We restock shelves at night for supermarket chains, and we can't find enough people. I want our own robot for it: a wheeled platform with an arm that carries an open carton (390 x 410 x 205 mm, up to 20 kg), finds each pack and puts it on the shelf. We'd build 20 a year for our own crews. Packs weigh up to 700 g and stand tight together, so often only one face is free. Some stores will want other tools, so give the arm the standard ISO 9409-1-50-4-M6 face and a rating of 10 kg there, out to 1.15 m from its base axis, all round.

It must pass a 700 mm gap, be no longer than 1.25 m, and move sideways along a shelf, as there's no room to turn. 0.8 m/s is enough. Floor tiles step by up to 4 mm. Aim for 160 kg; the van hoists stop at 210 kg, and their slings end in M10 swivel eyes. Our chargers are 48 V. Count on 600 W and three hours between charges. Staff walk round it, so it must notice them from any side, stop without dropping the pack, and show from all sides that it's live. Spilled drinks mustn't get into the arm (IP54). A dead robot has to be pushed out of the aisle by hand, and two people should swap a failed arm joint in two hours with hand tools.

Keep parts and work under €45,000 each, and don't plan on tooling that only pays off in the hundreds. We have the usual shop (laser, press brake, welding, lathes, mills, routers, printers) and suppliers for castings, mouldings, forgings, extrusions, springs, gears, coatings and circuit boards.

The designer's answer:

**What the aisle and the 10 kg ask**

Two load cases shape the robot. In daily work it lifts 700 g packs between a carton and a shelf. At its rating it holds 10 kg far out over one side of a platform narrower than 700 mm. The first sets the gripper, and the second sets the joints, the stance and the ballast.

**Where the arm stands, and what stops it tipping**

An arm on the centreline would balance best, but its raised upper arm would often stand across the camera's view ahead. I put the arm's axis 205 mm to the right and the camera mast 130 mm to the left. The price is balance: the arm's axis lies about 28 mm outside the line through the right tyres.

At the full reach of 1.3 m with 10 kg, the arm tips with an estimated 27.5 kg m. The rest of the robot, about 155 kg with its centre 236 mm inside that line, restores 155 × 0.236 = 36.6 kg m, or 1.33 times as much.

Much of that comes from weight at the left edge. The left frame rail is a solid 90 × 20 mm bar (14.4 kg), an 11 kg steel bar lies beside it, and both batteries sit left of centre. The two bars give about 11.2 kg m. With a hollow left rail like the right one (3.4 kg) and ballast on the centreline, where the lever is only 0.19 m, it would take 51 kg of ballast to do the same. That is 29 kg more in all and would bring the robot to about 213 kg, over the hoist's 210.

A factor of 1.33 leaves too little for braking and pushing. The arm controller therefore holds a load chart: 7.5 kg anywhere, and 10 kg at full reach ahead, behind and to the left, but only to 1.05 m on the right.

**Sideways over stepped tiles**

Two driven wheels with casters can't move sideways. Mecanum wheels can, but they run on small rollers, which take a 4 mm step badly. I use four 150 mm wheels, each steered and driven. Accelerating 184 kg at 1 m/s² takes 184 N × 0.075 m / 4 = 3.5 Nm a wheel, against 15 Nm rated. Turning the heaviest-loaded tyre on the spot (about 1,360 N, 40 mm wide, friction 0.8) takes 0.8 × 1,360 × 0.010 = 11 Nm, against 20 Nm. Lifting that tyre over a 4 mm step takes 1,360 N × 0.024 m = 33 Nm about the step's edge, or about 9 Nm from each of the four drives.

Four rigid wheels would rock. Three are bolted fast and keep the arm's base stiff. The rear left one, farthest from the arm, slides on two 20 mm pillars with 5 mm of travel each way. A 4 mm step under any wheel shows up there as at most 4 mm. Its two springs give 19.9 N/mm each, so in a 4 mm dip they still press with 2 × 19.9 × 2.5 = 100 N.

**An arm that comes apart at every joint**

Links of 612 and 572.3 mm, with 115.7 mm at the wrist, give 1,300 mm. At 1.15 m the elbow is still bent. Six axes let the tool face a shelf and then turn down into the carton.

The load alone puts 10 × 9.81 × 1.3 = 128 Nm on the shoulder. With the links I estimate 254 Nm there and 113 Nm at the elbow. The shoulder motor gives 3.2 Nm × 101 × 0.7 = 226 Nm continuously through its reducer, which is rated at 216 Nm and 330 Nm peak. The elbow is rated at 108 and 150 Nm. Full load at full reach is thus a short-time load. Larger reducers and motors would cure that, but they add weight on the side to which the robot tips. The arm controller therefore hands a hold above these ratings to the joint brakes after 10 s. They slip only at 365 Nm in the shoulder and 170 Nm in the elbow, but the tool may sink by about 20 mm until their pins meet a tooth.

I chose strain-wave reducers over planetary ones. Five arcminutes of backlash would be 1.9 mm at full reach, and a strain-wave unit leaves room for a hollow shaft. Base and shoulder share one joint size, the three wrist joints another, and the elbow has its own. Each joint is a bench-built unit with motor, brake, encoders and driver board. Radial screws under a rubber band couple it to the next, and power and bus leads unplug at each board. That is what makes a night-time swap possible.

The upper arm is a 110 × 3 mm aluminium tube; 254 Nm makes only 10 MPa in it. Rubber bands and foam gaskets close the fixed seams. At the turning ones the PTFE slide rings leave 0.3 mm, and the reducer's sealed bearing is the barrier.

**Picking a pack by one face**

Fingers need gaps between packs, so the gripper uses suction. Four cups with 16 mm mouths at 0.6 bar below the room's pressure pull 4 × 201 mm² × 0.06 N/mm² = 48 N. With friction of 0.5 that holds 24 N sideways, over three times a 700 g pack.

Four 6 mm hoses can't pass the wrist's wire tubes, which are 8.8 mm inside, so they run outside the arm. With them fitted, the controller keeps the base within 220° and each wrist joint within 150° of the pose as drawn.

The cameras ride on a bought pan-tilt unit on the mast, with its tilt axis 915 mm above the floor, and turn between shelf and carton. A camera on the wrist would see only where the tool points and add another lead over the arm's six joints.

**Shapes that need no dies**

At 20 robots a year, the tooling rule settles most processes:

- The joint housings have a side port and inner walls. They are sand cast in A356 and milled, as a die would never pay. The caps are printed in resin.
- The frame is a laser-cut 5 mm floor plate with 90 × 20 × 2 mm box rails welded on. Rails only 20 mm wide leave 2 mm beside the outermost steering drive.
- Hood, hatch, lid, cradle and battery boxes are laser-cut aluminium sheet, bent where needed.
- Flanges, shafts, pedestal and mast foot are turned from bar or thick tube.

Reducers, motors, bearings, wheel drives, scanners, cameras, pump and the platform's electronics are bought. The joints' driver boards are our own.

**Power, people and stopping**

Two 24 V, 50 Ah batteries in series hold 2.4 kWh, or four hours at 600 W. Safety scanners with 270° of view hang at opposite corners, and the wheel modules beside them stand further in to swing clear. Lit opal panels run round all four sides.

A stop button ramps everything to rest in about 1 s from top speed, and the contactor opens after 1.3 s. Pump and valves stay on, so the pack stays held. A selector on the hood lifts the wheel and steering brakes for pushing, and a small reserve battery feeds it when the main ones are flat. Four M10 bosses in the end rails take the hoist's eyes.

**Building and reaching it**

The frame is welded and coated first. Suspension, wheel modules and electronics follow, then pedestal and hood, batteries, mast and deck, and last the arm from the base outward. Wheel modules, wheel drivers and batteries come out downward. The deck lifts off while the mast stays, and a hatch in the hood's front opens the backs of the controls.

**Check against the brief**

- 10 kg at 1.15 m all round: missed. To the right it ends at 1.05 m, with 7.5 kg beyond. The right wheels must stand further out, on a frame widened within the 700 mm gap. Holding 10 kg at full reach exceeds the shoulder's and elbow's continuous ratings, so the joint brakes take over long holds from the motors; the reducers can bear them at rest, below their peak ratings.
- Reach of 1.15 m all round: met with other tools, at 1.3 m. With the suction gripper's hoses fitted, it is to be tested, as they limit how far the base and the wrist joints turn. Tool face: met, with four M6 on a 50 mm circle and a 63 mm pilot.
- 700 g packs: finding and holding them are to be tested. The pull is enough for the weight, but a deep pack also tilts the cups, and one shorter than their 105 mm row covers fewer of them.
- Carton of 20 kg: met, the deck is rated at 200 N. The carton's 196 N make at most 25 MPa in the deck's 4 mm sheet, which yields at about 190.
- Size: met without the gripper's hoses, about 1.10 m long with the pendant's cable and 0.60 m wide, with the arm folded inboard. The hoses' spare loops can make that about 0.65 m, so a folded pose must be set and tried with them in a 700 mm gap.
- Mass: the 160 kg aim is missed, with an estimated 184 kg. The hoist's limit leaves 210 − 184 = 26 kg for the wider frame and the spreader bar: to be tested by weighing all of it together, without the carton. With a hollow left rail and no other ballast it would still weigh 184 − 11 − 11 = 162 kg. Will the buyer accept more than 160?
- Sideways travel and 0.8 m/s: met, 1.0 m/s with the arm drawn in. With it far out, the robot stands still.
- 4 mm steps: met for one step at a time with the arm drawn in, by 5 mm of travel. A heavy load at full reach can use that travel up and lean the platform about 1°. The safety controller therefore keeps the wheels still until the arm is drawn in, whatever it holds. Two steps at once, on a diagonal, ask for up to 7.7 mm and stay open: the pillars must give more travel, or driving on three wheels must be shown to be stable.
- 48 V and three hours: met, four hours at 600 W.
- M10 lifting points: the four bosses are there, but hoisting is missed for now, as the front slings must hang upright from a spreader bar to clear the hood, and its size and strength are still to be worked out. Their way past the hand control's stored cable is to be tested. The bar must come with each robot, and its weight counts towards the hoist's 210 kg.
- Lights all round: met.
- Pushing a dead robot: the brakes lift, with flat batteries too, but the force it takes isn't shown. On the main batteries alone the brakes would then stay shut until a charger is plugged in, so a reserve battery of 48 V and 1 Ah feeds the brake release alone. The release's fuse holds all eight brakes to 5 A, and at that the reserve lasts about 1 Ah / 5 A = 0.2 h, or 12 minutes. At a 4 mm step, two wheels with half the weight on them take about 900 N × 24 / 71 = 300 N, and the front pair carries more than half. The gearheads' drag must be measured and added, and the sum set against what the crew can push.
- Noticing people, stopping with the pack held, IP54, two-hour joint swap: to be tested. For IP54 the arm's cap screws first need seals under their heads.
- €45,000: not costed. Sand casting, laser-cut sheet, printed caps and shared joint sizes serve it.

The wider frame and the spreader bar are not in the model that follows. Next:

1. Work out the new stance against tipping and redraw the frame.
2. Program and try the driving lock and the long holds.
3. Design the spreader bar and load-test it.
4. Settle the mass with the buyer.

All four hold up its release, and so do the other changes, the tests and the costing still open above.

design.py (build123d, millimetres) builds the pieces and their assembly, and ends with product, the parts list, where each made piece names the folder of its shop programs. Its other words: bodies: what moves as one, the first standing still; joins: how the copies of a body hold; joints: a tree, each at 0 in the pose drawn; stops: copies that meet at the end of a range; couples: gears, screws, belts and cables; rolls: how it runs on the floor; springs: their two ends; cables: drawn only; order: each copy with the way it comes from, and how far; show: about six seconds of the product at work; along: threaded on before the wire is fixed; carries: the load of its use; yearly: how many are made in a year; spec: the ratings, loads, sizes and flows of such a product; drives: what moves each axis; tools: tool points with their payload. Part 1 of 5:

FILE: design.py
"""Shelf-restocking mobile manipulator: a platform on four steered wheels, a six-axis arm with a suction gripper, and a camera mast."""

from collections import defaultdict, namedtuple
from functools import cache
from math import asin, atan2, cos, hypot, pi, radians, sin, sqrt, tan
from types import SimpleNamespace

from build123d import *


# ---------------------------------------------------------------- fasteners and fits
PITCH = {2.5: 0.45, 3: 0.5, 4: 0.7, 5: 0.8, 6: 1, 8: 1.25, 10: 1.5, 12: 1.5, 16: 1.5}  # M12 and M16 are the cable glands' fine threads
TAP_DRILL = {2.5: 2.05, 3: 2.5, 4: 3.3, 5: 4.2, 6: 5, 8: 6.8, 10: 8.5, 12: 10.5, 16: 14.5}
CLEAR = {2.5: 2.9, 3: 3.4, 4: 4.5, 5: 5.5, 6: 6.6, 8: 9, 12: 12.5}
CAP_HEAD = {2.5: (4.5, 2), 3: (5.5, 2.5), 4: (7, 3), 5: (8.5, 4), 6: (10, 5), 8: (13, 6)}  # diameter, key
BUTTON_HEAD = {3: (5.7, 2), 4: (7.6, 2.5), 5: (9.5, 3), 6: (10.5, 4)}
SUNK_HEAD, SUNK_BELOW = 2.24, 0.2  # ISO 10642 head in thread diameters, and how far it lies under the face
LEAD_IN, CLOSE_PLAY, PILOT_PLAY, MILLED_PLAY, GLUE_GAP, PRESS = 0.5, 0.02, 0.04, 0.1, 0.06, 0.012
EDGE_BREAK, RELIEF_EDGE = 0.3, 7  # sheets and tubes too long for the tumbler have their cut edges brushed off so far, all but the shorter ones in the bends' reliefs
RUBBER_GRIP = 0.025  # by which part of its diameter rubber is stretched or squeezed
CLINCH_HOLE, RIVET_HOLE, RIVET_HEAD, RIVET_LENGTH, RIVET_THREAD = 5.4, 6, 7, 10.5, 6  # M4 nuts for sheet and for box section

# ---------------------------------------------------------------- arm
CAP_SCREWS = (8, 10, 12, 16, 20, 25, 30, 35, 40)
BASE_HEIGHT, SHOULDER_OFFSET, UPPER_ARM, ELBOW_OFFSET, FOREARM, WRIST_OFFSET, TOOL_OFFSET = 127.3, 176, 612, 127.8, 572.3, 115.7, 92.2
ARM_AT = (332, -205, 590)
BASE_TURN, SHOULDER_LEAN, ELBOW_BEND, WRIST_1_BEND, WRIST_2_TURN, WRIST_3_TURN = 29.5, 30, 117, 31, -128, 0
ELBOW_FREE = 160  # either way from straight, before the forearm meets the shoulder
FULL_REACH_KG, FULL_LOAD_KG, FULL_LOAD_REACH = 7.5, 10, 1050  # the load chart on this platform: the full load only so far to the right of the base's axis
GEAR_RATIO = 101  # flexspline fixed, circular spline driving
SEAM, SEAM_PLAY, COLLAR, WALL, GASKET, GASKET_SEATED, CAP_WALL = 2.5, 0.3, 2, 4, 2, 1.35, 2.5
POST, UPPER_POST, LONG_POST, POST_BORE, POST_THREAD, BOARD, COVER = 15, 10, 35, 7.5, 5, 1.6, 1.5
STAR, STAR_PLAY, BRAKE_STROKE, BRAKE_PIN, STAR_TEETH = 2.5, 1, 3, 5, 6
KEY, KEY_DEPTH = 3, 1.8  # DIN 6885 A
BEARING_SLIP, FRONT_FLOAT, GROOVE_PLAY = 0.02, 2, 0.1  # the rear bearing holds the shaft both ways against the gear's thrust; the front one floats on it
SOLENOID_D, SOLENOID_HEIGHT, SOLENOID_THREAD, SOLENOID_PITCH, SOLENOID_NOSE, KNOB_D, KNOB_ROOM = 16, 24, 8, 0.75, 11.5, 10, 3.5
ENCODER_HUB, ENCODER_TRACK, ENCODER_GAP, HUB_WALL, SET_SCREW = 4, 2, 0.5, 5, 4
ENCODER = ENCODER_HUB + ENCODER_TRACK
HEAD_WIDTH, HEAD_DEPTH, HEAD_HEIGHT, HEAD_SCREWS, HEAD_FOOT = 10, 8, 12.5, 16, 3
GUARD_DEPTH = 2  # a grommet in the output flange keeps the twisting wires off its edge
SEAL_WIDTH, SEAL_LIP, SEAL_FLANGE, SEAL_RELIEF, SEAL_HUB, BOSS_WALL, LEAD_HOLE = 4, 0.3, 2.5, 1, 5, 4, 10
TUBE_PLAY, GUIDE_PRESS, GUIDE_PLAY, GUIDE_WALL, GUIDE_FLANGE, GUIDE_MOUTH = 0.05, 0.1, 0.15, 1.5, 2, 2  # the guide's play is what the press leaves
PLUG_HEIGHT, NOTCH_D, RIB, CAST_RADIUS, WIRE_GAP, WIRE_GAP_CORNER = 12, 22, 4, 3, 44, 6


class Port:
    """A port takes its mate's spigot; radial screws under the flat rubber ring hold it."""

    def __init__(self, d, screw, count, band, wall, spigot_wall, screw_length):
        self.d, self.screw, self.count, self.band, self.wall, self.spigot_wall, self.screw_length = d, screw, count, band, wall, spigot_wall, screw_length
        self.neck, self.depth = d - 2, band + 1
        self.socket = self.neck - 2 * wall
        self.hollow = self.socket - 2 * spigot_wall


LARGE_PORT = Port(149, screw=4, count=10, band=10.5, wall=5, spigot_wall=7.5, screw_length=12)
MEDIUM_PORT = Port(116, screw=4, count=10, band=10.5, wall=5, spigot_wall=7.5, screw_length=12)
FOREARM_PORT = Port(104, screw=4, count=10, band=10.5, wall=5, spigot_wall=7.5, screw_length=12)
SMALL_PORT = Port(88, screw=3, count=8, band=8, wall=4, spigot_wall=6.5, screw_length=10)

# The shaft's diameters with the bearings, brake and encoders that sit on them; the two larger joints share one set
BIG_CORE = SimpleNamespace(name="Big", bearing="6805", journal=25, race=28.8, outer_race=33.2, seat=37, width=7, step=28, rotor=32, collar=34, bore=19, seal=35,
                           tube=18, tube_wall=1, guard=18, groove=26.6, clip=1.5, journal_groove=23.9, shaft_ring=1.2, seat_groove=39, bore_ring=1.5, key=8,
                           tip=36, root=23.5, pin_at=33, encoder=44, dish=(45, 28.5), lead=2.5)
LITTLE_CORE = SimpleNamespace(name="Little", bearing="6803", journal=17, race=19.9, outer_race=23.1, seat=26, width=5, step=20, rotor=22, collar=24, bore=11, seal=26,
                              tube=10, tube_wall=0.6, guard=11, groove=19, clip=1.2, journal_groove=16.2, shaft_ring=1, seat_groove=27.2, bore_ring=1.2, key=6,
                              tip=25.5, root=18, pin_at=23.5, encoder=30, dish=(34, 20.4), lead=2)


class JointSize:
    """One size of joint. Z is its axis, toward the cap; X is the side port's axis. Heights count from where they cross."""

    def __init__(self, **sizes):
        self.__dict__.update(sizes)
        self.mouth = -self.out + SEAM
        self.face = -self.out + 4  # the reducer's output face
        self.gear_top = self.face + self.gear_length
        self.winding = self.gear_top + SEAL_FLANGE + 0.5
        self.stack = self.winding + 3
        self.motor_top = self.winding + self.motor_length
        self.stack_top = self.motor_top - 3
        self.pilot = self.stator - 2  # above the stator, for the carrier
        self.star = self.motor_top + STAR_PLAY
        self.clip = self.star + STAR + self.dish_fitted
        self.rear = self.motor_top + 9.5
        self.ledge = self.rear + 2
        self.carrier_boss = self.rear - self.core.bore_ring - 2
        self.carrier_top = self.rear + self.core.width + 2
        self.board = self.carrier_top + POST
        self.cover = self.board + BOARD + UPPER_POST
        self.front = self.face + 1.5
        self.wave = self.front + self.core.width + FRONT_FLOAT
        self.wave_top = self.wave + self.wave_length
        self.key = self.wave + self.wave_length / 2
        self.seal_seat = self.stator + 6
        self.encoders = self.carrier_top + ENCODER_GAP, self.carrier_top + 2 * ENCODER_GAP + ENCODER
        self.flat = self.stator / 2 - 5  # carrier and board are notched this far toward the port, for the wires
        self.plate = 2 * self.post_at + 9
        self.room = self.d - 2 * WALL


# The brake's disc spring works on the flat of its curve, so 0.15 of error or wear changes its force by a tenth at most. Its faces are greased (friction 0.12).
# The brake slips above the worst standing load (254, 113, 18 Nm) and at under two thirds of what the gear bears for a moment (647, 284, 110 Nm).
LARGE = JointSize(name="Large", d=151, out=88, reach=88, port=LARGE_PORT, core=BIG_CORE, blend=27, rim=54.5, rim_slope=17, top=69, top_slope=13, edge=6,
                  gear=32, gear_d=142, gear_length=42, gear_ring=28, gear_circle=132, spline_d=110, spline_circle=100, spline_bore=82, wave_length=14,
                  gear_screw=5, gear_screw_length=40, spline_screw_length=16, disc=7, stator=110, rotor=66, motor_length=36,
                  posts=6, post_at=60, solenoid_turn=180, head_turn=-90, gear_grams=3100, motor_grams=1500, motor_nm=3.2, amps=20,
                  rated=216, peak=330, speed=120, plugs=("Motor", "Power", "Power"), dish_t=1, dish_free=2.3, dish_fitted=1.2)  # 1000 N on the star: 3.6 Nm, 365 at the joint
MEDIUM = JointSize(name="Medium", d=118, out=64, reach=72, port=MEDIUM_PORT, core=BIG_CORE, blend=22, rim=45.5, rim_slope=15, top=64, top_slope=6, edge=7,
                   gear=25, gear_d=110, gear_length=34, gear_ring=22, gear_circle=102, spline_d=85, spline_circle=77, spline_bore=64, wave_length=11,
                   gear_screw=4, gear_screw_length=30, spline_screw_length=14, disc=7, stator=85, rotor=52, motor_length=24,
                   posts=4, post_at=47, solenoid_turn=180, head_turn=-90, gear_grams=1440, motor_grams=600, motor_nm=1.6, amps=14,
                   rated=108, peak=150, speed=180, plugs=("Motor", "Power", "Wrist power"), dish_t=0.8, dish_free=1.95, dish_fitted=1)  # 470 N: 1.7 Nm, 170 at the joint
SMALL = JointSize(name="Small", d=90, out=60, reach=WRIST_OFFSET - 60, port=SMALL_PORT, core=LITTLE_CORE, blend=18, rim=31, rim_slope=20, top=56, top_slope=2, edge=9,
                  gear=17, gear_d=80, gear_length=26.5, gear_ring=17, gear_circle=74, spline_d=60, spline_circle=54, spline_bore=44, wave_length=8,
                  gear_screw=3, gear_screw_length=25, spline_screw_length=12, disc=6, stator=60, rotor=36, motor_length=18,
                  posts=3, post_at=34.5, solenoid_turn=120, head_turn=-120, gear_grams=520, motor_grams=230, motor_nm=0.6, amps=6,
                  rated=39, peak=56, speed=180, plugs=("Wrist motor", "Wrist power", "Wrist power"), dish_t=0.6, dish_free=1.45, dish_fitted=0.8)  # 235 N: 0.6 Nm, 60 at the joint
GEAR_SCREWS, SPLINE_SCREWS = 12, 16
Plug = namedtuple("Plug", "wide long poles pitch hole rating")
PLUGS = {"Power": Plug(8, 13, 2, 5.7, 2, 30), "Motor": Plug(8, 19, 3, 5.7, 2, 30), "Wrist power": Plug(5.5, 8.5, 2, 3.5, 1.4, 14), "Wrist motor": Plug(5.5, 12, 3, 3.5, 1.4, 14),
         "Bus": Plug(5, 6, 2, 2, 0.8, 2), "Signal": Plug(5, 18, 8, 2, 0.8, 2)}
# Back from the board's notch, and y. Supply and bus come in and go on by plugs of their own, which pass the wire tubes, so the arm parts at every joint
SOCKETS = {"motor": (4.5, -13.5), "power in": (4.5, 3.5), "power on": (4.5, 17.5), "bus in": (12.5, -3.5), "bus on": (12.5, 3.5), "signal": (12.5, 16)}
COVER_NOTCH = 54

COUNTERPART_OUT, COUNTERPART_WEB = ELBOW_OFFSET - MEDIUM.out, 12
COUNTERPART_LEDGE = MEDIUM.cover + COVER - LONG_POST
FOOT_D, FOOT_PLATE, FOOT_CIRCLE, FOOT_HEIGHT, FOOT_BORE, FOOT_DOWEL = 190, 10, 170, BASE_HEIGHT - LARGE.out, 131, 8
FOOT_SLOT, DOWEL_SLIP = 10, 0.02  # one dowel finds a hole and the other a radial slot, so any foot fits any adapter
FOOT_TURN, OUTLET_TURN, OUTLET_HEIGHT, OUTLET_THREAD, OUTLET_LENGTH = 42, 90, 19, 16, 115
OUTLET_HOOD, OUTLET_HOOD_ENDS = 26, (30, 88)
UPPER_TUBE, UPPER_WALL, FOREARM_WALL = 110, 3, 2.5
FOREARM_TUBE = 88.9
END_COLLAR, END_SLEEVE, END_GAP = 4, 30, 0.3
UPPER_TUBE_LENGTH = UPPER_ARM - LARGE.reach - MEDIUM.reach - 2 * END_COLLAR
FOREARM_TUBE_LENGTH = FOREARM - MEDIUM.reach - SMALL.reach - 2 * END_COLLAR
# The tool face is ISO 9409-1-50-4-M6
TOOL_LENGTH, TOOL_PILOT, TOOL_PILOT_LENGTH, TOOL_RECESS, TOOL_RECESS_DEPTH, TOOL_CIRCLE, TOOL_DOWEL = TOOL_OFFSET - SMALL.out, 63, 6.5, 31.5, 6, 50, 6
TOOL_ROOM, TOOL_SOCKET_AT, TOOL_SOCKET_TURN, TOOL_SUPPLY, TOOL_SUPPLY_HEIGHT = 18, 14.5, 90, 25.4, 10.2
TOOL_SOCKET_PITCH, SPOT_D, SPOT_DEPTH = 0.5, 11, 0.5  # the panel thread of an M8 connector to IEC 61076-2-104, and the face for its seal
GRIPPER_D, GRIPPER_FOOT, GRIPPER_NECK, GRIPPER_STEM, GRIPPER_BACK, GRIPPER_FRONT, GRIPPER_WIDTH = 78, 7, 42, 28, 78, 112, 24
GRIPPER_TOP, GRIPPER_BOTTOM, CUPS_AT, CUP_STEM, CUP_LENGTH, EYE_D, EYE_HOLE = 86, -34, (62, 43, 24, -25), 8, 10, 26, 10
WASHER, LIMITER = 1.6, 10  # under the gripper's screws
GRIPPER_PLUG, GRIPPER_PLUG_DEPTH, GRIPPER_PLUG_AT, GRIPPER_EDGE = 9, 4, (78, 93), 3
ARM_CABLE, PENDANT_CABLE, SPIRAL, SPIRAL_PITCH = 10, 7, 3, 8
HOSE, THIN_HOSE, VALVE_LEAD, BUNDLE, TIE_WIDTH, TIE, WRAP_LENGTH = 12, 6, 3, 18, 5, 1.3, 18
UPPER_TIES, FOREARM_TIES, MAST_TIES, WRAP_TURN = (165, 455), (264, 342, 394, 498), (575, 775), 28
VALVES_AT, VALVES, VALVE_INLET = 368, (100, 44, 26), (21, 12)
BIGHTS = (84, 5, 190, 80), (42, 30, 135, 110), (76, 5, 125, 60), (34, 30, 125, 100)  # turn, lean, reach and width of each thin hose's spare length

# ---------------------------------------------------------------- platform
FRAME_LENGTH, FRAME_WIDTH, FRAME_TOP, FLOOR, FLOOR_TOP = 1020, 550, 300, 5, 210
RAIL_WIDTH, RAIL_HEIGHT, RAIL_WALL, RAIL_CORNER, CROSS_RAIL_AT = 20, FRAME_TOP - FLOOR_TOP, 2, 3, 240
BALLAST_THREAD = 14  # the left rail is a solid bar that balances the arm, and is tapped so deep for deck and panel
FLOOR_WINDOWS = ((-206, -16), (-218, -62)), ((-206, -74), (-42, 95)), ((54, 176), (-218, -112)), ((104, 216), (-50, 45))  # x and y; they save weight over the battery boxes and pass the batteries' leads
SIDE_RAIL_AT, END_RAIL_AT, UNDERSIDE = (FRAME_WIDTH - RAIL_WIDTH) / 2, (FRAME_LENGTH - RAIL_WIDTH) / 2, FLOOR_TOP - FLOOR
CROSS_RAIL_LENGTH = FRAME_WIDTH - 2 * RAIL_WIDTH
PORTS_AT, PORT_D, PORT_HEIGHT, BOLTS_AT = (-100, -40, 40, 100), 25, 276, (-190, 0, 190)
LIFT_D, LIFT_LENGTH, LIFT_THREAD, LIFT_DEPTH, LIFT_AT, LIFT_HEIGHT, LIFT_BEHIND = 20, 44, 10, 20, 150, 275, 2  # four bosses in the end rails take swivel lifting eyes
BOLT_SLEEVE = 13  # keeps the arm plate's bolts from crushing the rails
DECK, MAT, DECK_BACK, DECK_FRONT, DECK_WIDTH, DECK_SCREWS_AT = 4, 1, -520, 204, 576, (-440, -110, 110, 180)
MAST_PLATE_FROM, DECK_GAP = (86, 80), 1  # the corner round the mast stays when the deck is lifted
DECK_TOP = FRAME_TOP + DECK + MAT
PANEL, PANEL_HEIGHT, PANEL_MIDDLE, SIDE_PANEL_LENGTH, END_PANEL_LENGTH = 5, 98, 249, 1034, 590
SIDE_SPACER, END_SPACER, SIDE_SCREWS_AT, END_SCREWS_AT, PANEL_SCREWS_APART = 10, 16, 485, 230, 56
SIDE_LIGHT, END_LIGHT, LIGHT_HOLE, LIGHT_FEED = 920, 420, 8, 35
CLIPS = {"Long": (-414, 52), "Short": (-222, 36)}  # x, length
WHEELBASE, TRACK_OUT, TRACK_IN = 750, 203, 145  # the modules beside the scanners stand further in, to swing clear of them
TRACK_ARM = 175  # the one under the arm is set in only as far as its swing needs, to widen the stance there
MODULES = {"front right": (WHEELBASE / 2, -TRACK_ARM, 0), "rear right": (-WHEELBASE / 2, -TRACK_OUT, 0),
           "front left": (WHEELBASE / 2, TRACK_OUT, 180), "rear left": (-WHEELBASE / 2, TRACK_IN, 180)}
WHEEL_D, WHEEL_WIDTH, HUB_D, HUB_WEB, HUB_CIRCLE, HUB_PILOT = 150, 40, 120, 8, 44, 24  # each tyre stands under its steering axis, so steering doesn't narrow the track
AXLE = WHEEL_D / 2
WHEEL_SPEED, RAMP, STOP_MARGIN = 770, 1000, 0.3  # degrees a second, mm/s2 and seconds
STOP_DELAY = round(radians(WHEEL_SPEED) * AXLE / RAMP + STOP_MARGIN, 1)  # the contactor outlasts the ramp from top speed
STEER_D, STEER_HEIGHT, STEER_FLANGE_D, STEER_FLANGE, STEER_CIRCLE, STEER_OUTPUT, FORK_HOLE, FORK_SCREWS = 100, 50, 128, 5, 114, 70, 20, (48, 14)
SPRUNG, TRAVEL = "rear left", 5  # three modules are bolted fast and keep the arm stiff; the fourth is sprung, so far up and down, so that all four bear on an uneven floor
PILLAR_D, PILLAR_LENGTH, PILLAR_THREAD, PILLARS_APART, PILLAR_ACCESS = 20, 65, 24, 164, 18
PLATE_DOWEL, PLATE_DOWEL_OUT, PLATE_DOWEL_PRESS, PLATE_DOWEL_PLAY = 6, 4, 0.02, 0.3  # two of them locate the pillar plate in the floor plate
PILLAR_PLATE, PILLAR_PLATE_SCREWS, SLIDER_D, SLIDER_FLANGE, SLIDER_OPENING, SLIDER_THREAD = 9.5, (140, 96), 204, 15, 132, 13
BUSH_D, BUSH_SEAT, BUSH_PRESS, BUSH_PLAY, BUSH_COLLAR = 26, 25, 0.06, 0.08, 3  # the press takes up a part of the play
SPRING_D, SPRING_WIRE, SPRING_COILS, SPRING_FREE, SPRING_SEAT, SPRING_CAP = 36, 4, 4, 48.5, 38, 5
SLIDER_HUB, BUSH_LENGTH = FLOOR + PILLAR_PLATE + TRAVEL, PILLAR_LENGTH - 2 * TRAVEL
SPRING_FITTED = PILLAR_LENGTH - TRAVEL - SLIDER_FLANGE - BUSH_COLLAR
TRAY, TRAY_AT, TRAY_WINDOW, TRAY_SCREWS, DRIVERS_APART = (214, 170), (380, 29), (202, 136), (160, 154), 100  # the wheel drivers drop out on it
FORK, FORK_TOP, FORK_AT, FORK_BEND, FORK_WIDTH, FORK_SHOULDER, FORK_REACH, FORK_EYE = 6, 198, 22, 8, 136, 150, 42, 106
GEARHEAD_D, DRIVE_CIRCLE, DRIVE_D, DRIVE_OUTPUT, DRUM_D, DRUM_FROM, DRUM_TO, DRUM_END, DRUM_CIRCLE, DRUM_SCREWS = 78, 90, 100, 60, 106, 36, 72, 7, 30, 8
DRUM_DIMPLES, DRUM_DIMPLE, DRUM_DIMPLE_CIRCLE = 6, 3, 68
DRIVE_SOCKET, DRIVE_SOCKET_OUT, DRUM_SLOT = 18, 2, 19  # the cap slides on past the motor's socket
CONDUIT_D, CONDUIT_END, CONDUIT_BORE, CONDUIT_AT, CONDUIT_TOP, CONDUIT_BEND, CONDUIT_RIB, CONDUIT_RIBS = 27, 18, 14, 52, 170, 22, 2, (4, 8)  # ribs on the straight and on the elbow
BOX_LENGTH, BOX_WIDTH, BOX_BOTTOM, BOX_AT, BOX_SHEET, BOX_BEND, BOX_LIP, BOX_SCREWS_AT = 258, 450, 40, 141, 2, 2, 22, 75
BATTERY, BATTERY_AT, BATTERY_SCREWS = (240, 260, 150), 90, ((-80, -10), (80, 150))  # on the side away from the arm; their screws fit one way round only
PLUS, MINUS, POST_HEIGHT = (20, 20), (-20, 16), 10  # y and diameter of a battery's posts
WEIGHT, WEIGHT_AT, WEIGHT_RELIEF = (450, 40, 80), 233, (8, 4)  # a steel bar that balances the arm, which stands over the other edge
HANGER, HANGERS_AT, STRAP, BRACKET, BRACKET_LEG, BRACKET_HOLE = 20, (-96, 36), 4, 3, 54, 20
HANGER_Y, HANGER_LENGTH = BOX_WIDTH / 2 + HANGER / 2 + 1, UNDERSIDE - BOX_SHEET - BOX_BOTTOM - 1
SCANNER_AT, SCANNER_BODY, SCANNER_BOTTOM = (475, -243), 172, 132
SCANNER_EARS, SCANNER_EAR_AT, SCANNER_EAR = (90, 180), 50, 4
ARM_PLATE, ARM_PLATE_WIDTH = 12, 540
ARM_PLATE_TOP = FRAME_TOP + ARM_PLATE
PEDESTAL_D, PEDESTAL_BORE, PEDESTAL_CIRCLE, PEDESTAL_SCREWS, PEDESTAL_TOP, PEDESTAL_SEAT = 110, 80, 95, 6, 545, 82
PEDESTAL_HOLE, PEDESTAL_HOLES = 18, ((222, 528), (90, 370))  # turn and height of the cable's ways in and out
ADAPTER_PLATE, ADAPTER_NECK, ADAPTER_ROOM, ADAPTER_FLOOR, NECK_SCREW_AT = 15, 140, 116, 14, 11
HOOD_BACK, HOOD_FRONT, HOOD_TOP, HOOD_FLAT, HOOD_ANGLE, HOOD_SLOPE, SHEET, SHEET_BEND = 205, 515, 485, 260, 48, 242, 2, 2
BULKHEAD_AT, BULKHEAD_LIP, BULKHEAD_SCREW, BULKHEAD_FEET, HOOD_SCREWS_AT = 448, 22, 13, 90, (32, 212)
BULKHEAD_HOLE = 20
LID, LID_AT, LID_OPENING, LID_SCREWS = (212, 230), (335, 10), (180, 210), (196, 210)  # over the arm controller
CONTROLS_X, CONTROLS_AT, CONTROL_HOLE, CONTROL_COLLAR, CONTROL_DEPTH = 470, (52, 92, 131), 22.5, 5, 36
POWER_X, POWER_AT, MAIN_HOLE, MAIN_FLANGE = 482, (70, 150, 24), 44.5, 54  # main switch, charging socket and brake release on the far slope
WINDOW, WINDOW_WIDTHS, HATCH_LAP, HATCH_SCREWS = (326, 456), (470, 236), 16, ((215, 317), (100, 465))  # the backs of all six are reached through the hood's front
PENDANT, PENDANT_X, PENDANT_AT, PENDANT_FEET, GLAND_AT = (240, 220, 42), 330, 70, 3, (-40, 430)
SCREEN, SCREEN_AT, PENDANT_BUTTONS, PENDANT_INLET = (190, 130), 22, (92, -86), -80
CRADLE_LENGTH, CRADLE_LIP, CRADLE_PLAY, CRADLE_SCREWS = 120, 28, 1, 100
CLEATS_AT, CLEAT_HEIGHT, CLEAT_CORE, CLEAT_FLANGE, CLEAT_WALL, CLEAT_TURNS = (30, 190), 368, 44, 80, 3, 4  # 2 m of the pendant's cable are wound on them
PUMP, PUMP_AT, PUMP_SCREWS, PUMP_PORT, PUMP_HEAD = (108, 165, 168), (146, -16), 55, (14, 70), (7, 3)
MAST_D, MAST_WALL, MAST_AT, MAST_TOP, MAST_FOOT_D, MAST_FOOT, MAST_CIRCLE, MAST_SOCKET = 50, 4, (160, 130), 827, 88, 7, 74, 45
MAST_CAP_D, MAST_CAP_SKIRT, MAST_CAP_TOP, MAST_CAP_CIRCLE, MAST_SCREWS_DOWN = 62, 24, 8, 30, 12
MAST_LENGTH, HEAD_BASE = MAST_TOP - FLOOR_TOP - MAST_FOOT, MAST_TOP + MAST_CAP_TOP
CABLE_HOLE_AT, CABLE_HOLE = (112, 112), 26
SERVICE_LOOP = (20, 105, 710), (20, 105, 750), (28, 25, 755)  # of the stereo camera's two leads, from the mast's axis
ANTENNA_AT, ANTENNA_D, ANTENNA_HEIGHT, ANTENNA_STUD = (125, 200), 20, 80, 10  # on the mast plate, outside the metal bay
TILT_AT, HEAD_TILT, HEAD_WIDE, YOKE_TOP, HEAD_SHEET, YOKE_SCREWS, RISER_SCREWS = 915, 23, 70, 70, 6, (48, 56), 60
STEREO, STEREO_AT, STEREO_BASE, STEREO_BOSS, CAMERA, CAMERA_SCREWS, SHELF_SCREWS = (50, 175, 50), 7, 110, 8, 34, 10, 28
SHELF_AT = STEREO_BASE + STEREO[2] + STEREO_BOSS
CARTON, CARTON_AT, CARD, FLAPS = (390, 410, 205), (-222, -62), 4, (13, 26)
# Bought electronics: size, place, what they stand on
UNITS = {"Computer": ((200, 150, 40), [(-110, -150)], FLOOR_TOP), "Safety controller": ((130, 90, 40), [(115, -175)], FLOOR_TOP),
         "Converter": ((160, 100, 40), [(-120, 158)], FLOOR_TOP), "Fuse block": ((110, 60, 32), [(20, 90)], FLOOR_TOP),
         "Minus bar": ((110, 30, 20), [(0, 20)], FLOOR_TOP), "Charge relay": ((60, 45, 36), [(45, 170)], FLOOR_TOP),
         "Contactor": ((70, 70, 36), [(50, -60)], FLOOR_TOP), "Reserve battery": ((140, 50, 40), [(-140, 70)], FLOOR_TOP), "Branch fuses": ((70, 50, 32), [(160, -85)], FLOOR_TOP), "Arm controller": ((140, 190, 90), [LID_AT], ARM_PLATE_TOP),
         "Wheel driver": ((70, 130, 30), [(end * (TRAY_AT[0] + way * DRIVERS_APART / 2), end * TRAY_AT[1]) for end in (1, -1) for way in (-1, 1)], UNDERSIDE)}
# Leads by their outside diameters: single cores of 16, 6 and 2.5 mm2; motor cables of 3 x 1.5 and 3 x 0.75 mm2
MAIN_LEAD, BRANCH_LEAD, LIGHT_LEAD, WHEEL_LEAD, STEER_LEAD, FEEDBACK_LEAD = 8, 5, 4, 7, 6, 4.5
UNIT_EAR, UNIT_FOOT, UNIT_PLUG, RISER_HOLES, RISER_HOLE = 12, 3, 4, ((470, -60), (470, 60), (470, 130), (305, -125)), 30


# ================================================================ features that many pieces share
Bore = namedtuple("Bore", "place d depth tap sink blind ream pitch", defaults=[0])  # drilled along the place's -Z
FLIP = Rot(180, 0, 0)


def circle_of(d, count, z=0, start=0.5):
    """Places on a bolt circle; start counts in pitches from X."""
    return [Rot(0, 0, (k + start) * 360 / count) * Pos(d / 2, 0, z) for k in range(count)]


def radial(d, z, turn):
    return Rot(0, 0, turn) * Pos(d / 2, 0, z) * Rot(0, 90, 0)


def corners_of(size, z=0):
    return [Pos(x, y, z) for x in span(size[0]) for y in span(size[1])]


def from_below(places):
    return [p * FLIP for p in places]


def plain(places, d, depth, sink=0, blind=False, ream=False):
    return [Bore(p, d, depth, 0, sink, blind, ream) for p in places]


def tapped(places, m, depth, blind=True, fine=0):
    return [Bore(p, m - fine if fine else TAP_DRILL[m], depth, m, 0, blind, False, fine or PITCH[m]) for p in places]


def sunk(places, m, depth):
    return plain(places, CLEAR[m], depth, sink=round(SUNK_HEAD * m + 2 * SUNK_BELOW, 1))


def drill_depth(bore):
    return bore.depth + (2.5 * bore.pitch if bore.tap and bore.blind else 0.6 * bore.ream * bore.blind)


def chamfered(profile):
    """A closed (diameter, z) outline; a third number breaks that corner by so much."""
    points = []
    for before, corner, after in zip(profile[-1:] + profile, profile, profile[1:] + profile[:1]):
        here = Vector(corner[0] / 2, corner[1])
        ends = [here + (Vector(p[0] / 2, p[1]) - here).normalized() * corner[2] for p in (before, after)] if corner[2:] else [here]
        points += [(p.X, p.Y) for p in ends]
    return points


def turned(profile, mode=Mode.ADD, at=Plane.XY):
    """Revolves a (diameter, z) outline about the plane's Z."""
    with BuildSketch(Plane(at.origin, at.x_dir, -at.y_dir)) as outline:
        Polygon(*chamfered(profile), align=None)
    revolve(outline.sketch, Axis(at.origin, at.z_dir), mode=mode)


def ring(bore, d, z0, z1, mode=Mode.ADD, at=Plane.XY):
    turned([(bore, z0), (d, z0), (d, z1), (bore, z1)], mode, at)


def block(x, y, z, radius=0, mode=Mode.ADD, at=Plane.XY):
    """A pad or pocket between two x, two y and two z, with round upright corners."""
    with BuildSketch(at.offset(z[0])) as outline:
        with Locations((sum(x) / 2, sum(y) / 2)):
            RectangleRounded(x[1] - x[0], y[1] - y[0], radius) if radius else Rectangle(x[1] - x[0], y[1] - y[0])
    extrude(outline.sketch, amount=z[1] - z[0], mode=mode)


def span(size, middle=0):
    return middle - size / 2, middle + size / 2


@cache
def cutter(d, depth, tap, sink, blind, deep):
    with BuildPart() as tool:
        mouth = [(sink + 2, 1), (d, (d - sink) / 2)] if sink else [(tap or d, 0.4)]
        if blind:
            end = [(tap, -depth), (d, -depth)] * bool(tap) + [(d, -deep), (0, -deep - d / 2 / tan(radians(59)))]
        else:
            end = [(tap or d, -depth), (0, -depth)]
        turned([(0, mouth[0][1]), *mouth, *end], at=Plane.XY.rotated((0, 0, 50)))
    return tool.part


def drill(bores):
    add([b.place * cutter(b.d, b.depth, b.tap, b.sink, b.blind, drill_depth(b)) for b in bores], mode=Mode.SUBTRACT)


def fold(edge, width, t, radius, angle, length):
    """A bend and its flange. The plane's origin is the middle of the edge, on the face inside the bend; X runs outward, Z to the side it folds to."""
    a, side = radians(angle), Plane(edge.origin, edge.x_dir, -edge.y_dir)
    on = lambda r, turn, run=0: (r * sin(turn) + run * cos(turn), radius - r * cos(turn) + run * sin(turn))
    with BuildSketch(side) as section:
        with BuildLine():
            ThreePointArc(on(radius, 0), on(radius, a / 2), on(radius, a))
            ThreePointArc(on(radius + t, 0), on(radius + t, a / 2), on(radius + t, a))
            Line(on(radius, 0), on(radius + t, 0))
            Polyline(on(radius, a), *[on(r, a, length) for r in (radius, radius + t) if length], on(radius + t, a))
        make_face()
    extrude(section.sketch, amount=width / 2, both=True)


def break_edges(part, size, shortest=RELIEF_EDGE):
    """Breaks the square edges along both faces of a cut sheet, round holes aside."""
    normals = defaultdict(list)
    for face in part.faces():
        for edge in face.edges():
            normals[edge].append(face.normal_at(edge @ 0.5))
    if size:
        chamfer([edge for edge, (a, *b) in normals.items() if b and abs(a.dot(b[0])) < 0.1 and edge.length > shortest and not edge.is_closed], size)


def hexagon(flats, z0, z1, mode=Mode.ADD, at=Plane.XY):
    with BuildSketch(at.offset(z0)) as outline:
        RegularPolygon(flats / 2, 6, major_radius=False)
    extrude(outline.sketch, amount=z1 - z0, mode=mode)


# ================================================================ standard parts
@cache
def make_cap_screw(m, length):
    head, key = CAP_HEAD[m]
    with BuildPart() as screw:
        turned([(0, -length), (m, -length, min(0.12 * m, 0.6)), (m, 0), (head, 0), (head, m, m / 12), (0, m)])
        hexagon(key, 0.45 * m, m, Mode.SUBTRACT)
    return screw.part


@cache
def make_button_screw(m, length):
    head, key = BUTTON_HEAD[m]
    with BuildPart() as screw:
        turned([(0, -length), (m, -length, 0.12 * m), (m, 0), (head, 0), (head, 0.08 * m), (0.78 * head, 0.38 * m), (0.5 * head, 0.55 * m), (0, 0.55 * m)])
        hexagon(key, 0.15 * m, m, Mode.SUBTRACT)
    return screw.part


@cache
def make_sunk_screw(m, length):
    with BuildPart() as screw:
        turned([(0, -length), (m, -length, 0.1 * m), (m, (1 - SUNK_HEAD) * m / 2), (SUNK_HEAD * m, 0), (0, 0)])
        hexagon(BUTTON_HEAD[m][1], -0.44 * m, 0, Mode.SUBTRACT)
    return screw.part


@cache
def make_set_screw(m, length):
    with BuildPart() as screw:
        turned([(0, -length), (m, -length, 0.12 * m), (m, 0), (0, 0)])
        hexagon(m / 2, -0.6 * m, 0, Mode.SUBTRACT)
    return screw.part


@cache
def make_screw_head(d, high):
    """Of a screw that comes in a bought unit."""
    with BuildPart() as head:
        turned([(0, -high), (d, -high), (d, 0, 0.3), (0, 0)])
        hexagon(d / 2, -0.6 * high, 0, Mode.SUBTRACT)
    return head.part


@cache
def make_nut(m, flats, height):
    with BuildPart() as nut:
        hexagon(flats, 0, height)
        ring(0, m, 0, height, Mode.SUBTRACT)
    return nut.part


@cache
def make_clinch_nut():
    with BuildPart() as nut:
        turned([(4, -0.9), (CLINCH_HOLE, -0.9), (CLINCH_HOLE, 0), (7.9, 0), (7.9, 2), (4, 2)])
    return nut.part


@cache
def make_rivet_nut():
    """With a small sunk head; the collar that setting raises behind the wall is left out"""
    d, plain_to = RIVET_HOLE + 0.04, RIVET_THREAD - RIVET_LENGTH
    with BuildPart() as nut:
        turned([(4, -RIVET_LENGTH), (d, -RIVET_LENGTH, 0.4), (d, (d - RIVET_HEAD) / 2), (RIVET_HEAD, 0), (CLEAR[4], 0), (CLEAR[4], plain_to), (4, plain_to)])
    return nut.part


@cache
def make_key(length):
    with BuildPart() as key:
        with BuildSketch():
            SlotOverall(length, KEY)
        extrude(amount=KEY)
    return key.part


@cache
def make_retaining_ring(bore, d, thick):
    with BuildPart() as clip:
        ring(bore, d, 0, thick)
        block((0, d), span(3), (0, thick), mode=Mode.SUBTRACT)
    return clip.part


@cache
def make_dowel(d, length):
    with BuildPart() as dowel:
        turned([(0, 0), (d, 0, d / 10), (d, length, d / 10), (0, length)])
    return dowel.part


@cache
def make_sleeve(bore, d, length):
    """Spacers and other plain bought rings."""
    with BuildPart() as sleeve:
        ring(bore, d, 0, length)
    return sleeve.part


@cache
def make_standoff(length, stud):
    with BuildPart() as standoff:
        hexagon(5.5, 0, length)
        turned([(0, -stud), (3, -stud, 0.3), (3, 0), (0, 0)])
        ring(0, 3, length - POST_BORE, length, Mode.SUBTRACT)
    return standoff.part


@cache
def make_grommet(hole, length):
    d, bore = hole * (1 + RUBBER_GRIP), hole - 2.4
    with BuildPart() as grommet:
        turned([(bore, -length), (d, -length, LEAD_IN), (d, 0), (hole + 4, 0), (hole + 4, 1.5, LEAD_IN), (bore, 1.5)])
    return grommet.part


@cache
def make_gland(length, cable):
    with BuildPart() as gland:
        turned([(0, -8), (12, -8), (12, 0), (14, 0), (14, length * 0.6), (11, length), (0, length)])
        hexagon(15, 0, 4)
        hexagon(15, length * 0.3, length * 0.6)
        ring(0, cable + 0.2, -8, length, Mode.SUBTRACT)
    return gland.part


@cache
def make_outlet():
    """Its neck brings the plug's hood out beyond the foot's flange; a gland grips the cable."""
    with BuildPart() as outlet:
        turned([(0, -8), (OUTLET_THREAD, -8, LEAD_IN), (OUTLET_THREAD, 0), (OUTLET_THREAD + 1.5, 0), (OUTLET_THREAD + 1.5, OUTLET_LENGTH - 6), (ARM_CABLE + 3, OUTLET_LENGTH), (0, OUTLET_LENGTH)])
        block(span(OUTLET_HOOD), span(OUTLET_HOOD), OUTLET_HOOD_ENDS, 4)
        hexagon(19, OUTLET_HOOD_ENDS[1], OUTLET_LENGTH - 21)
        hexagon(19, OUTLET_LENGTH - 17, OUTLET_LENGTH - 7)
        ring(0, ARM_CABLE + 0.2, -8, OUTLET_LENGTH, Mode.SUBTRACT)
    return outlet.part


# ================================================================ arm joints
def coupling_places(port, d):
    """The radial screws of a port whose face is at z = 0, on the diameter d."""
    return [radial(d, -port.band / 2, (k + 0.5) * 360 / port.count) for k in range(port.count)]


def port_holes(port, face):
    return sunk([face * p for p in coupling_places(port, port.neck)], port.screw, port.wall + 0.5)


def spigot_holes(port, face):
    return tapped([face * p for p in coupling_places(port, port.socket)], port.screw, port.spigot_wall + 0.5, blind=False)


def spigot_profile(port, z):
    d, end = port.socket - MILLED_PLAY, z - port.band
    return [(port.hollow, end, LEAD_IN), (d, end, LEAD_IN), (d, z)]


def port_face(j):
    return Pos(j.reach, 0, 0) * Rot(0, 90, 0)


def rim_plane(j, lift=0):
    return Plane(Pos(0, 0, j.rim) * Rot(0, -j.rim_slope, 0)).offset(lift)


def post_places(j, z):
    return circle_of(2 * j.post_at, j.posts, z)


def blend(d, port_d, radius, side):
    """The fillet between barrel and port: widest on the diagonals, and small at the flanks and the crown."""
    sections = []
    for k in range(25):
        turn = radians(6 + 7 * k)
        r = 1.5 + (radius - 1.5) * abs(sin(2 * turn)) ** 1.5
        barrel, port = d / 2 - 0.1 + r, port_d / 2 - 0.1 + r
        ball = Vector(sqrt(barrel**2 - (port * cos(turn)) ** 2), port * cos(turn), side * port * sin(turn))
        a, b = Vector(ball.X, ball.Y, 0).normalized(), Vector(0, ball.Y, ball.Z).normalized()
        middle = (a + b).normalized()
        root = ball - middle * (r / middle.dot(a) + 1.5)
        sections.append(Wire([Edge.make_three_point_arc(ball - a * r, ball - middle * r, ball - b * r), Edge.make_line(ball - b * r, root), Edge.make_line(root, ball - a * r)]))
    return Solid.make_loft(sections)


@cache
def blends(j, port):
    with BuildPart() as fillets:
        add([blend(j.d, port.d, j.blend, side) for side in (1, -1)])
        split(bisect_by=Plane.YZ.offset(j.reach - port.band - 0.7), keep=Keep.BOTTOM)
        split(bisect_by=rim_plane(j, -0.2), keep=Keep.BOTTOM)
        split(bisect_by=Plane.XY.offset(port.band + 0.8 - COUNTERPART_OUT if port is FOREARM_PORT else j.mouth + 1), keep=Keep.TOP)
    return fillets.part


def barrel_and_port(j, port, bottom, stock=0):
    ring(0, j.d, bottom - stock, j.top + 15 + stock)
    ring(0, port.d, 0, j.reach + stock, at=Plane.YZ)


@cache
def port_room(j):
    """The cored hollow of the side port: open to the cap above the ledge, walled off from motor and gear below it."""
    bore, end = j.port.socket - 5, j.reach + 40
    with BuildPart() as wall:
        with BuildSketch() as plan:
            Circle(j.d / 2)
            Rectangle(0.62 * j.d, 2 * j.d)
            fillet(plan.vertices().filter_by(lambda v: v.X > 0 and 1 < abs(v.Y) < j.d / 2), 2 * CAST_RADIUS)
        extrude(amount=j.d, both=True)
    with BuildPart() as rib:
        with BuildSketch(Plane.XZ.shift_origin((0, 0, -0.2 * j.d))) as section:
            Rectangle(j.d / 2 - 0.2, 4 * RIB, align=(Align.MIN, Align.CENTER))
            Rectangle(j.d, RIB, align=(Align.MIN, Align.CENTER))
            fillet(section.vertices().filter_by(lambda v: 1 < v.X < j.d / 2 and abs(v.Y) < RIB), CAST_RADIUS)
        revolve(axis=Axis.Z)
        split(bisect_by=Plane.YZ.offset(j.reach - j.port.depth - 2), keep=Keep.BOTTOM)
    with BuildPart() as opening:
        ring(0, bore, 0, end, at=Plane.YZ)
        split(bisect_by=Plane.XY.offset(j.ledge + 3), keep=Keep.TOP)
    with BuildPart() as room:
        ring(0, bore, 0, end, at=Plane.YZ)
        add(wall.part, mode=Mode.SUBTRACT)
        fillet(room.edges().filter_by(lambda e: e.bounding_box().max.X < j.reach and e.geom_type != GeomType.LINE), CAST_RADIUS)
        add(rib.part, mode=Mode.SUBTRACT)
        add(opening.part)
        ring(0, NOTCH_D, j.stator / 2 + 5, j.reach, at=Plane.YZ.shift_origin((0, 0, j.ledge - 6)))
    return room.part


def machine_port(port, face):
    """Face, neck for the flat ring, and socket."""
    turned([(0, 20), (port.d + 30, 20), (port.d + 30, -port.band), (port.neck, -port.band), (port.neck, 0), (port.socket + 2 * LEAD_IN, 0),
            (port.socket, -LEAD_IN), (port.socket, -port.depth), (0, -port.depth)], Mode.SUBTRACT, Plane(face))


def housing_holes(j):
    lead_way = Pos(j.stator / 2 + 5, 0, j.motor_top + 1) * Rot(0, 90, 0)  # the motor's leads leave sideways, under the brake star
    return (tapped(from_below(circle_of(j.gear_circle, GEAR_SCREWS, j.gear_top)), j.gear_screw, j.gear_screw_length - j.gear_ring + 1.5)
            + tapped(post_places(j, j.ledge), 3, 8) + port_holes(j.port, port_face(j)) + plain([lead_way], LEAD_HOLE, 8))


@cache
def make_housing(j):
    with BuildPart() as housing:
        barrel_and_port(j, j.port, j.mouth)
        split(bisect_by=rim_plane(j), keep=Keep.BOTTOM)
        add(port_room(j), mode=Mode.SUBTRACT)
        # The seats of reducer, seal plate, stator and carrier, bored from one side, and the room under the cap
        turned([(0, j.mouth), (j.gear_d + 2 * LEAD_IN, j.mouth), (j.gear_d, j.mouth + LEAD_IN), (j.gear_d, j.gear_top), (j.seal_seat, j.gear_top),
                (j.seal_seat, j.gear_top + SEAL_FLANGE), (j.stator, j.gear_top + SEAL_FLANGE, LEAD_IN), (j.stator, j.stack_top), (j.pilot, j.stack_top),
                (j.pilot, j.ledge, LEAD_IN), (j.room, j.ledge), (j.room, j.top + 10), (0, j.top + 10)], Mode.SUBTRACT)
        machine_port(j.port, port_face(j))
        drill(housing_holes(j))
        add(blends(j, j.port))
    return housing.part


COUNTERPART_FACE = Pos(0, 0, -COUNTERPART_OUT) * FLIP

def counterpart_holes():
    return (tapped(post_places(MEDIUM, COUNTERPART_LEDGE), 3, 7) + port_holes(FOREARM_PORT, port_face(MEDIUM)) + port_holes(MEDIUM_PORT, COUNTERPART_FACE))


@cache
def counterpart_room():
    """Cored hollow, with a ring that carries the cap's posts."""
    j, web = MEDIUM, COUNTERPART_LEDGE - COUNTERPART_WEB
    with BuildPart() as room:
        turned([(0, -j.out - 40), (MEDIUM_PORT.socket - 5, -j.out - 40), (MEDIUM_PORT.socket - 5, -j.out + 16), (j.room - 4, -j.out + 22), (j.room - 4, web - 6, 3),
                (j.stator - 4, web), (j.stator - 4, j.top + 40), (0, j.top + 40)])
        ring(0, FOREARM_PORT.socket - 5, j.post_at - 5, j.reach + 40, at=Plane.YZ)
        ring(0, 2 * NOTCH_D, 0, j.reach, at=Plane.YZ)
    return room.part


@cache
def make_counterpart():
    """The forearm's half of the elbow: a housing without a drive."""
    j = MEDIUM
    with BuildPart() as housing:
        barrel_and_port(j, FOREARM_PORT, -COUNTERPART_OUT)
        split(bisect_by=rim_plane(j), keep=Keep.BOTTOM)
        add(counterpart_room(), mode=Mode.SUBTRACT)
        ring(0, j.room, COUNTERPART_LEDGE, j.top + 10, Mode.SUBTRACT)
        machine_port(FOREARM_PORT, port_face(j))
        machine_port(MEDIUM_PORT, COUNTERPART_FACE)
        drill(counterpart_holes())
        add(blends(j, FOREARM_PORT))
    return housing.part


@cache
def dome(j, wall):
    with BuildPart() as body:
        ring(0, j.d - 2 * wall, 0, j.top + 20)
        split(bisect_by=Plane(Pos(0, 0, j.top - wall) * Rot(0, -j.top_slope, 0)), keep=Keep.BOTTOM)
        fillet(body.faces().filter_by(GeomType.PLANE).sort_by(Axis.Z)[-1].edges(), j.edge - wall)
    return body.part


def cap_screws(j):
    """For each post: its place, the height of the cap over it, and the longest screw whose head lies sunk there, with its seat."""
    for post in post_places(j, 0):
        roof = j.top + post.position.X * tan(radians(j.top_slope))
        length = max(n for n in CAP_SCREWS if j.cover - POST_THREAD + n < roof - 4.5)
        yield post, roof, length, j.cover - POST_THREAD + length


@cache
def make_cap(j):
    with BuildPart() as bead:
        ring(0, j.d + 1.6, 0, j.top + 20)
        split(bisect_by=rim_plane(j, GASKET_SEATED + 2.5), keep=Keep.BOTTOM)
    with BuildPart() as cap:
        add([dome(j, 0), bead.part])
        add(dome(j, CAP_WALL), mode=Mode.SUBTRACT)
        split(bisect_by=rim_plane(j, GASKET_SEATED), keep=Keep.TOP)
        with BuildPart(mode=Mode.PRIVATE) as bosses:
            for post in post_places(j, 0):
                ring(0, 9.5, j.cover + COVER, j.top + 20, at=Plane(post))
            add(dome(j, 1), mode=Mode.INTERSECT)
        add(bosses.part)
        for post, roof, _, seat in cap_screws(j):
            turned([(0, j.cover), (CLEAR[3], j.cover), (CLEAR[3], seat), (6.4, seat), (6.4, roof + 5), (0, roof + 5)], Mode.SUBTRACT, Plane(post))
    return cap.part


@cache
def make_gasket(j):
    stretch = 1 / cos(radians(j.rim_slope))
    with BuildPart() as gasket:
        with BuildSketch():
            Ellipse(j.d / 2 * stretch, j.d / 2)
            Ellipse((j.room / 2 + 0.5) * stretch, j.room / 2 + 0.5, mode=Mode.SUBTRACT)
        extrude(amount=GASKET)
    return gasket.part


def output_flange_profile(j):
    """Spigot, collar, pilot for the circular spline, and hub with the seats of front bearing and wire tube, which are turned with the pilot."""
    c, under, hub, pilot, floor = j.core, j.face - j.disc, j.front + j.core.width, j.spline_bore - CLOSE_PLAY, wire_tube_ends(j)[0]
    way = c.tube - 2 * c.tube_wall
    return [(way, under + GUARD_DEPTH), (c.guard, under + GUARD_DEPTH), (c.guard, under, 0.3), (j.port.hollow, under), *spigot_profile(j.port, -j.out), (j.d - 6, -j.out), (j.d - 6, -j.out + COLLAR, 0.3),
            (j.spline_d + 2, -j.out + COLLAR), (j.spline_d + 2, j.face), (pilot, j.face), (pilot, j.face + 2.5, LEAD_IN),
            (c.seat + 8, j.face + 2.5), (c.seat + 8, hub, LEAD_IN), (c.seat - PRESS, hub, LEAD_IN), (c.seat - PRESS, j.front), (c.outer_race, j.front),
            (c.outer_race, j.front - 0.5), (c.tube, j.front - 0.5, 0.3), (c.tube, floor), (way, floor)]


def output_flange_holes(j):
    return plain(from_below(circle_of(j.spline_circle, SPLINE_SCREWS, j.face - j.disc)), CLEAR[j.gear_screw], j.disc) + spigot_holes(j.port, Pos(0, 0, -j.out))


@cache
def make_output_flange(j):
    with BuildPart() as flange:
        turned(output_flange_profile(j))
        drill(output_flange_holes(j))
    return flange.part


def wire_tube_ends(j):
    return j.face - j.disc + GUARD_DEPTH + 1, j.cover + 0.5


@cache
def make_wire_tube(j):
    """Turns with the output: it keeps the wires off the motor shaft, which runs 0.5 clear of it all round, and carries the output's encoder ring."""
    with BuildPart() as tube:
        ring(j.core.tube - 2 * j.core.tube_wall, j.core.tube - TUBE_PLAY, *wire_tube_ends(j))
    return tube.part


def guide_hole(c):
    return c.tube + 2 * GUIDE_WALL


def tube_guide_profile(c):
    """Pressed into the cover plate from below. It steadies the wire tube's far end, at 30 rpm at most, and its mouth keeps the wires off the tube's edge."""
    d, bore, way, lip = guide_hole(c) + GUIDE_PRESS, c.tube + GUIDE_PRESS + GUIDE_PLAY, c.tube - 2 * c.tube_wall, 1
    return [(bore, -GUIDE_FLANGE, 0.3), (d + 3, -GUIDE_FLANGE, 0.3), (d + 3, 0), (d, 0), (d, lip + GUIDE_MOUTH, LEAD_IN), (way, lip + GUIDE_MOUTH, 0.8), (way, lip, 0.3), (bore, lip)]


@cache
def make_tube_guide(j):
    with BuildPart() as guide:
        turned(tube_guide_profile(j.core))
    return guide.part


def shaft_journals(j):
    """Ground: diameter, from, to. Front bearing and wave generator slide on, the seal runs on the second, and the rear bearing is pressed on."""
    c = j.core
    return [(c.journal - PRESS, j.front, j.wave_top), (c.step, j.wave_top, j.winding), (c.journal + PRESS, j.rear, j.encoders[0])]


def shaft_profile(j, stock=0):
    """From the front: bearing, wave generator, seal, collar, rotor, brake star, bearing, encoder ring."""
    c, top, (front, seal, rear) = j.core, j.encoders[0] + ENCODER, [d + 2 * stock for d, _, _ in shaft_journals(j)]
    ring_seat = c.journal - 1 - CLOSE_PLAY
    return [(c.bore, j.front, 0.3), (front, j.front, LEAD_IN + stock), (front, j.wave_top), (seal, j.wave_top, 0.7 + stock), (seal, j.winding),
            (c.collar, j.winding, 0.3), (c.collar, j.stack, 0.3), (c.rotor - GLUE_GAP, j.stack), (c.rotor - GLUE_GAP, j.star, 0.3),
            (c.step - PILOT_PLAY, j.star), (c.step - PILOT_PLAY, j.rear, 0.3), (rear, j.rear), (rear, j.encoders[0], 0.3 + stock),
            (ring_seat, j.encoders[0]), (ring_seat, top, 0.3), (c.bore, top, 0.3)]


def shaft_grooves(j):
    """DIN 471: diameter, from, to. For the rings that hold the wave generator, the brake's spring and the rear bearing against their shoulders."""
    c, behind = j.core, j.rear + j.core.width
    return [(c.journal_groove, j.wave - c.shaft_ring, j.wave + GROOVE_PLAY), (c.groove, j.clip - GROOVE_PLAY, j.clip + c.clip), (c.journal_groove, behind - GROOVE_PLAY, behind + c.shaft_ring)]


def key_place(j):
    return Pos(j.core.journal / 2 - KEY_DEPTH, 0, j.key) * Rot(0, 90, 0)


@cache
def make_motor_shaft(j):
    with BuildPart() as shaft:
        turned(shaft_profile(j))
        for d, z0, z1 in shaft_grooves(j):
            ring(d, j.core.collar, z0, z1, Mode.SUBTRACT)
        with BuildSketch(Plane(key_place(j))):
            SlotOverall(j.core.key, KEY)
        extrude(amount=KEY, mode=Mode.SUBTRACT)
    return shaft.part


def seal_plate_profile(j):
    """Shuts the gear's grease off from motor and brake. The housing centres its rim, and the reducer's thick flange clamps it, with liquid gasket on both faces."""
    c, under, top, rim, boss = j.core, j.gear_top - SEAL_HUB, j.gear_top + SEAL_FLANGE, j.seal_seat - MILLED_PLAY, j.core.seal + 2 * BOSS_WALL
    return [(c.seal, under, LEAD_IN), (boss, under, LEAD_IN), (boss, j.gear_top), (rim, j.gear_top), (rim, top, 0.3),
            (c.step + 2, top, 0.3), (c.step + 2, under + SEAL_WIDTH + 1), (c.seal, under + SEAL_WIDTH + 1)]


def seal_plate_relief(j):
    """Between these diameters the plate stands off the flexspline's diaphragm, which flexes."""
    return j.core.seal + 2 * BOSS_WALL, j.spline_d + 0.5


@cache
def make_seal_plate(j):
    with BuildPart() as plate:
        turned(seal_plate_profile(j))
        ring(*seal_plate_relief(j), j.gear_top, j.gear_top + SEAL_RELIEF, Mode.SUBTRACT)
    return plate.part


def carrier_profile(j):
    """Its pilot sits in line with the stator. The rear bearing lies between its lip and a retaining ring."""
    c, under, seat, lip, boss = j.core, j.ledge - 2.5, j.core.seat + BEARING_SLIP, j.rear + j.core.width, j.core.seat + 2 * BOSS_WALL
    return [(seat, j.carrier_boss, 0.3), (boss, j.carrier_boss, LEAD_IN), (boss, under), (j.pilot - MILLED_PLAY, under, LEAD_IN), (j.pilot - MILLED_PLAY, j.ledge),
            (j.plate, j.ledge, 0.3), (j.plate, j.carrier_top, 0.3), (c.outer_race, j.carrier_top, 0.3), (c.outer_race, lip), (seat, lip)]


def carrier_groove(j):
    """DIN 472: diameter, from, to."""
    return j.core.seat_groove, j.rear - j.core.bore_ring, j.rear + GROOVE_PLAY


def solenoid_place(j):
    return Rot(0, 0, j.solenoid_turn) * Pos(j.core.pin_at, 0, j.carrier_top)


def read_head_place(j):
    return Rot(0, 0, j.head_turn) * Pos(j.core.encoder / 2 + ENCODER_GAP + HEAD_DEPTH / 2, 0, j.carrier_top)


def read_head_screws(z):
    return [Pos(0, y, z) for y in span(HEAD_SCREWS)]


def carrier_holes(j):
    thick = j.carrier_top - j.ledge + 2.5
    return (plain(post_places(j, j.carrier_top), CLEAR[3], thick) + tapped([solenoid_place(j)], SOLENOID_THREAD, thick, blind=False, fine=SOLENOID_PITCH)
            + tapped([read_head_place(j) * p for p in read_head_screws(0)], 2.5, thick, blind=False))


@cache
def make_carrier(j):
    with BuildPart() as carrier:
        turned(carrier_profile(j))
        ring(0, *carrier_groove(j), Mode.SUBTRACT)
        block((j.flat, j.d), span(WIRE_GAP), (j.stack, j.board), WIRE_GAP_CORNER, Mode.SUBTRACT)
        drill(carrier_holes(j))
    return carrier.part


@cache
def make_brake_star(j):
    """The solenoid's pin drops between its teeth, and the shaft slips to rest under the disc spring. Both faces are ground."""
    c = j.core
    with BuildPart() as star:
        with BuildSketch() as outline:
            Circle(c.root)
            with PolarLocations(c.tip / 2, STAR_TEETH, start_angle=180 / STAR_TEETH):
                Rectangle(c.tip, c.tip / 6)
            fillet(outline.vertices().filter_by(lambda v: Vector(v).length < c.root + 0.1), 2.5)
            fillet(outline.vertices().filter_by(lambda v: Vector(v).length > c.tip), 1)
            Circle(c.step / 2 + 0.1, mode=Mode.SUBTRACT)
        extrude(amount=STAR)
    return star.part


def board_holes(j):
    """x, y, diameter: the wires' way, the solenoid, the posts."""
    return [(0, 0, j.core.tube + 1), (*tuple(solenoid_place(j).position)[:2], SOLENOID_D + 1), *[(p.position.X, p.position.Y, 3.2) for p in post_places(j, 0)]]


def plug_kind(j, socket):
    return dict(zip(SOCKETS, (*j.plugs, "Bus", "Bus", "Signal")))[socket]


def plug_place(j, socket):
    back, y = SOCKETS[socket]
    return Pos(j.flat - back, y, j.board + BOARD)


def plug_pins(j, socket):
    plug, (back, y) = PLUGS[plug_kind(j, socket)], SOCKETS[socket]
    return [(j.flat - back, y + plug.pitch * (k - (plug.poles - 1) / 2)) for k in range(plug.poles)]


@cache
def make_driver_board(j):
    with BuildPart() as board:
        with BuildSketch():
            Circle(j.plate / 2)
            with Locations((j.flat + j.plate / 2, 0)):
                RectangleRounded(j.plate, WIRE_GAP, WIRE_GAP_CORNER, mode=Mode.SUBTRACT)
            for x, y, d in board_holes(j) + [(*pin, PLUGS[plug_kind(j, socket)].hole) for socket in list(SOCKETS)[:3] for pin in plug_pins(j, socket)]:
                with Locations((x, y)):
                    Circle(d / 2, mode=Mode.SUBTRACT)
        extrude(amount=BOARD)
    return board.part


@cache
def make_cover_plate(j):
    """Keeps the wires off the board and leaves the plugs and the brake's knob free."""
    with BuildPart() as plate:
        with BuildSketch():
            Circle(j.plate / 2)
            with Locations((j.flat - 16 + j.plate / 2, 0)):
                RectangleRounded(j.plate, COVER_NOTCH, 4, mode=Mode.SUBTRACT)
            Circle(guide_hole(j.core) / 2, mode=Mode.SUBTRACT)
            with Locations(tuple(solenoid_place(j).position)[:2]):
                Circle(KNOB_D / 2 + 1, mode=Mode.SUBTRACT)
            with Locations(post_places(j, 0)):
                Circle(CLEAR[3] / 2, mode=Mode.SUBTRACT)
        extrude(amount=COVER)
    return plate.part


def slide_ring_profile(j):
    return [(j.d - 5.9, 0), (j.d - 0.6, 0), (j.d - 0.6, SEAM - SEAM_PLAY), (j.d - 5.9, SEAM - SEAM_PLAY)]


@cache
def make_slide_ring(j):
    with BuildPart() as slide:
        turned(slide_ring_profile(j))
    return slide.part


def make_flat_ring(port):
    return make_sleeve(port.neck, port.d + 1, port.band)


# ---------------------------------------------------------------- bought parts of a joint
@cache
def make_reducer_case(j):
    """The crossed-roller bearing's outer ring with the hat-shaped flexspline."""
    with BuildPart() as case:
        turned([(j.spline_d + 0.06, j.gear_top - j.gear_ring), (j.gear_d - PILOT_PLAY, j.gear_top - j.gear_ring), (j.gear_d - PILOT_PLAY, j.gear_top, LEAD_IN), (j.spline_bore - 2, j.gear_top),
                (j.spline_bore - 2, j.wave), (j.spline_bore - 0.2, j.wave), (j.spline_bore - 0.2, j.gear_top - 1.5), (j.spline_d + 0.06, j.gear_top - 1.5)])
        drill(plain(circle_of(j.gear_circle, GEAR_SCREWS, j.gear_top), j.gear_screw + 0.5, j.gear_ring))
    return case.part
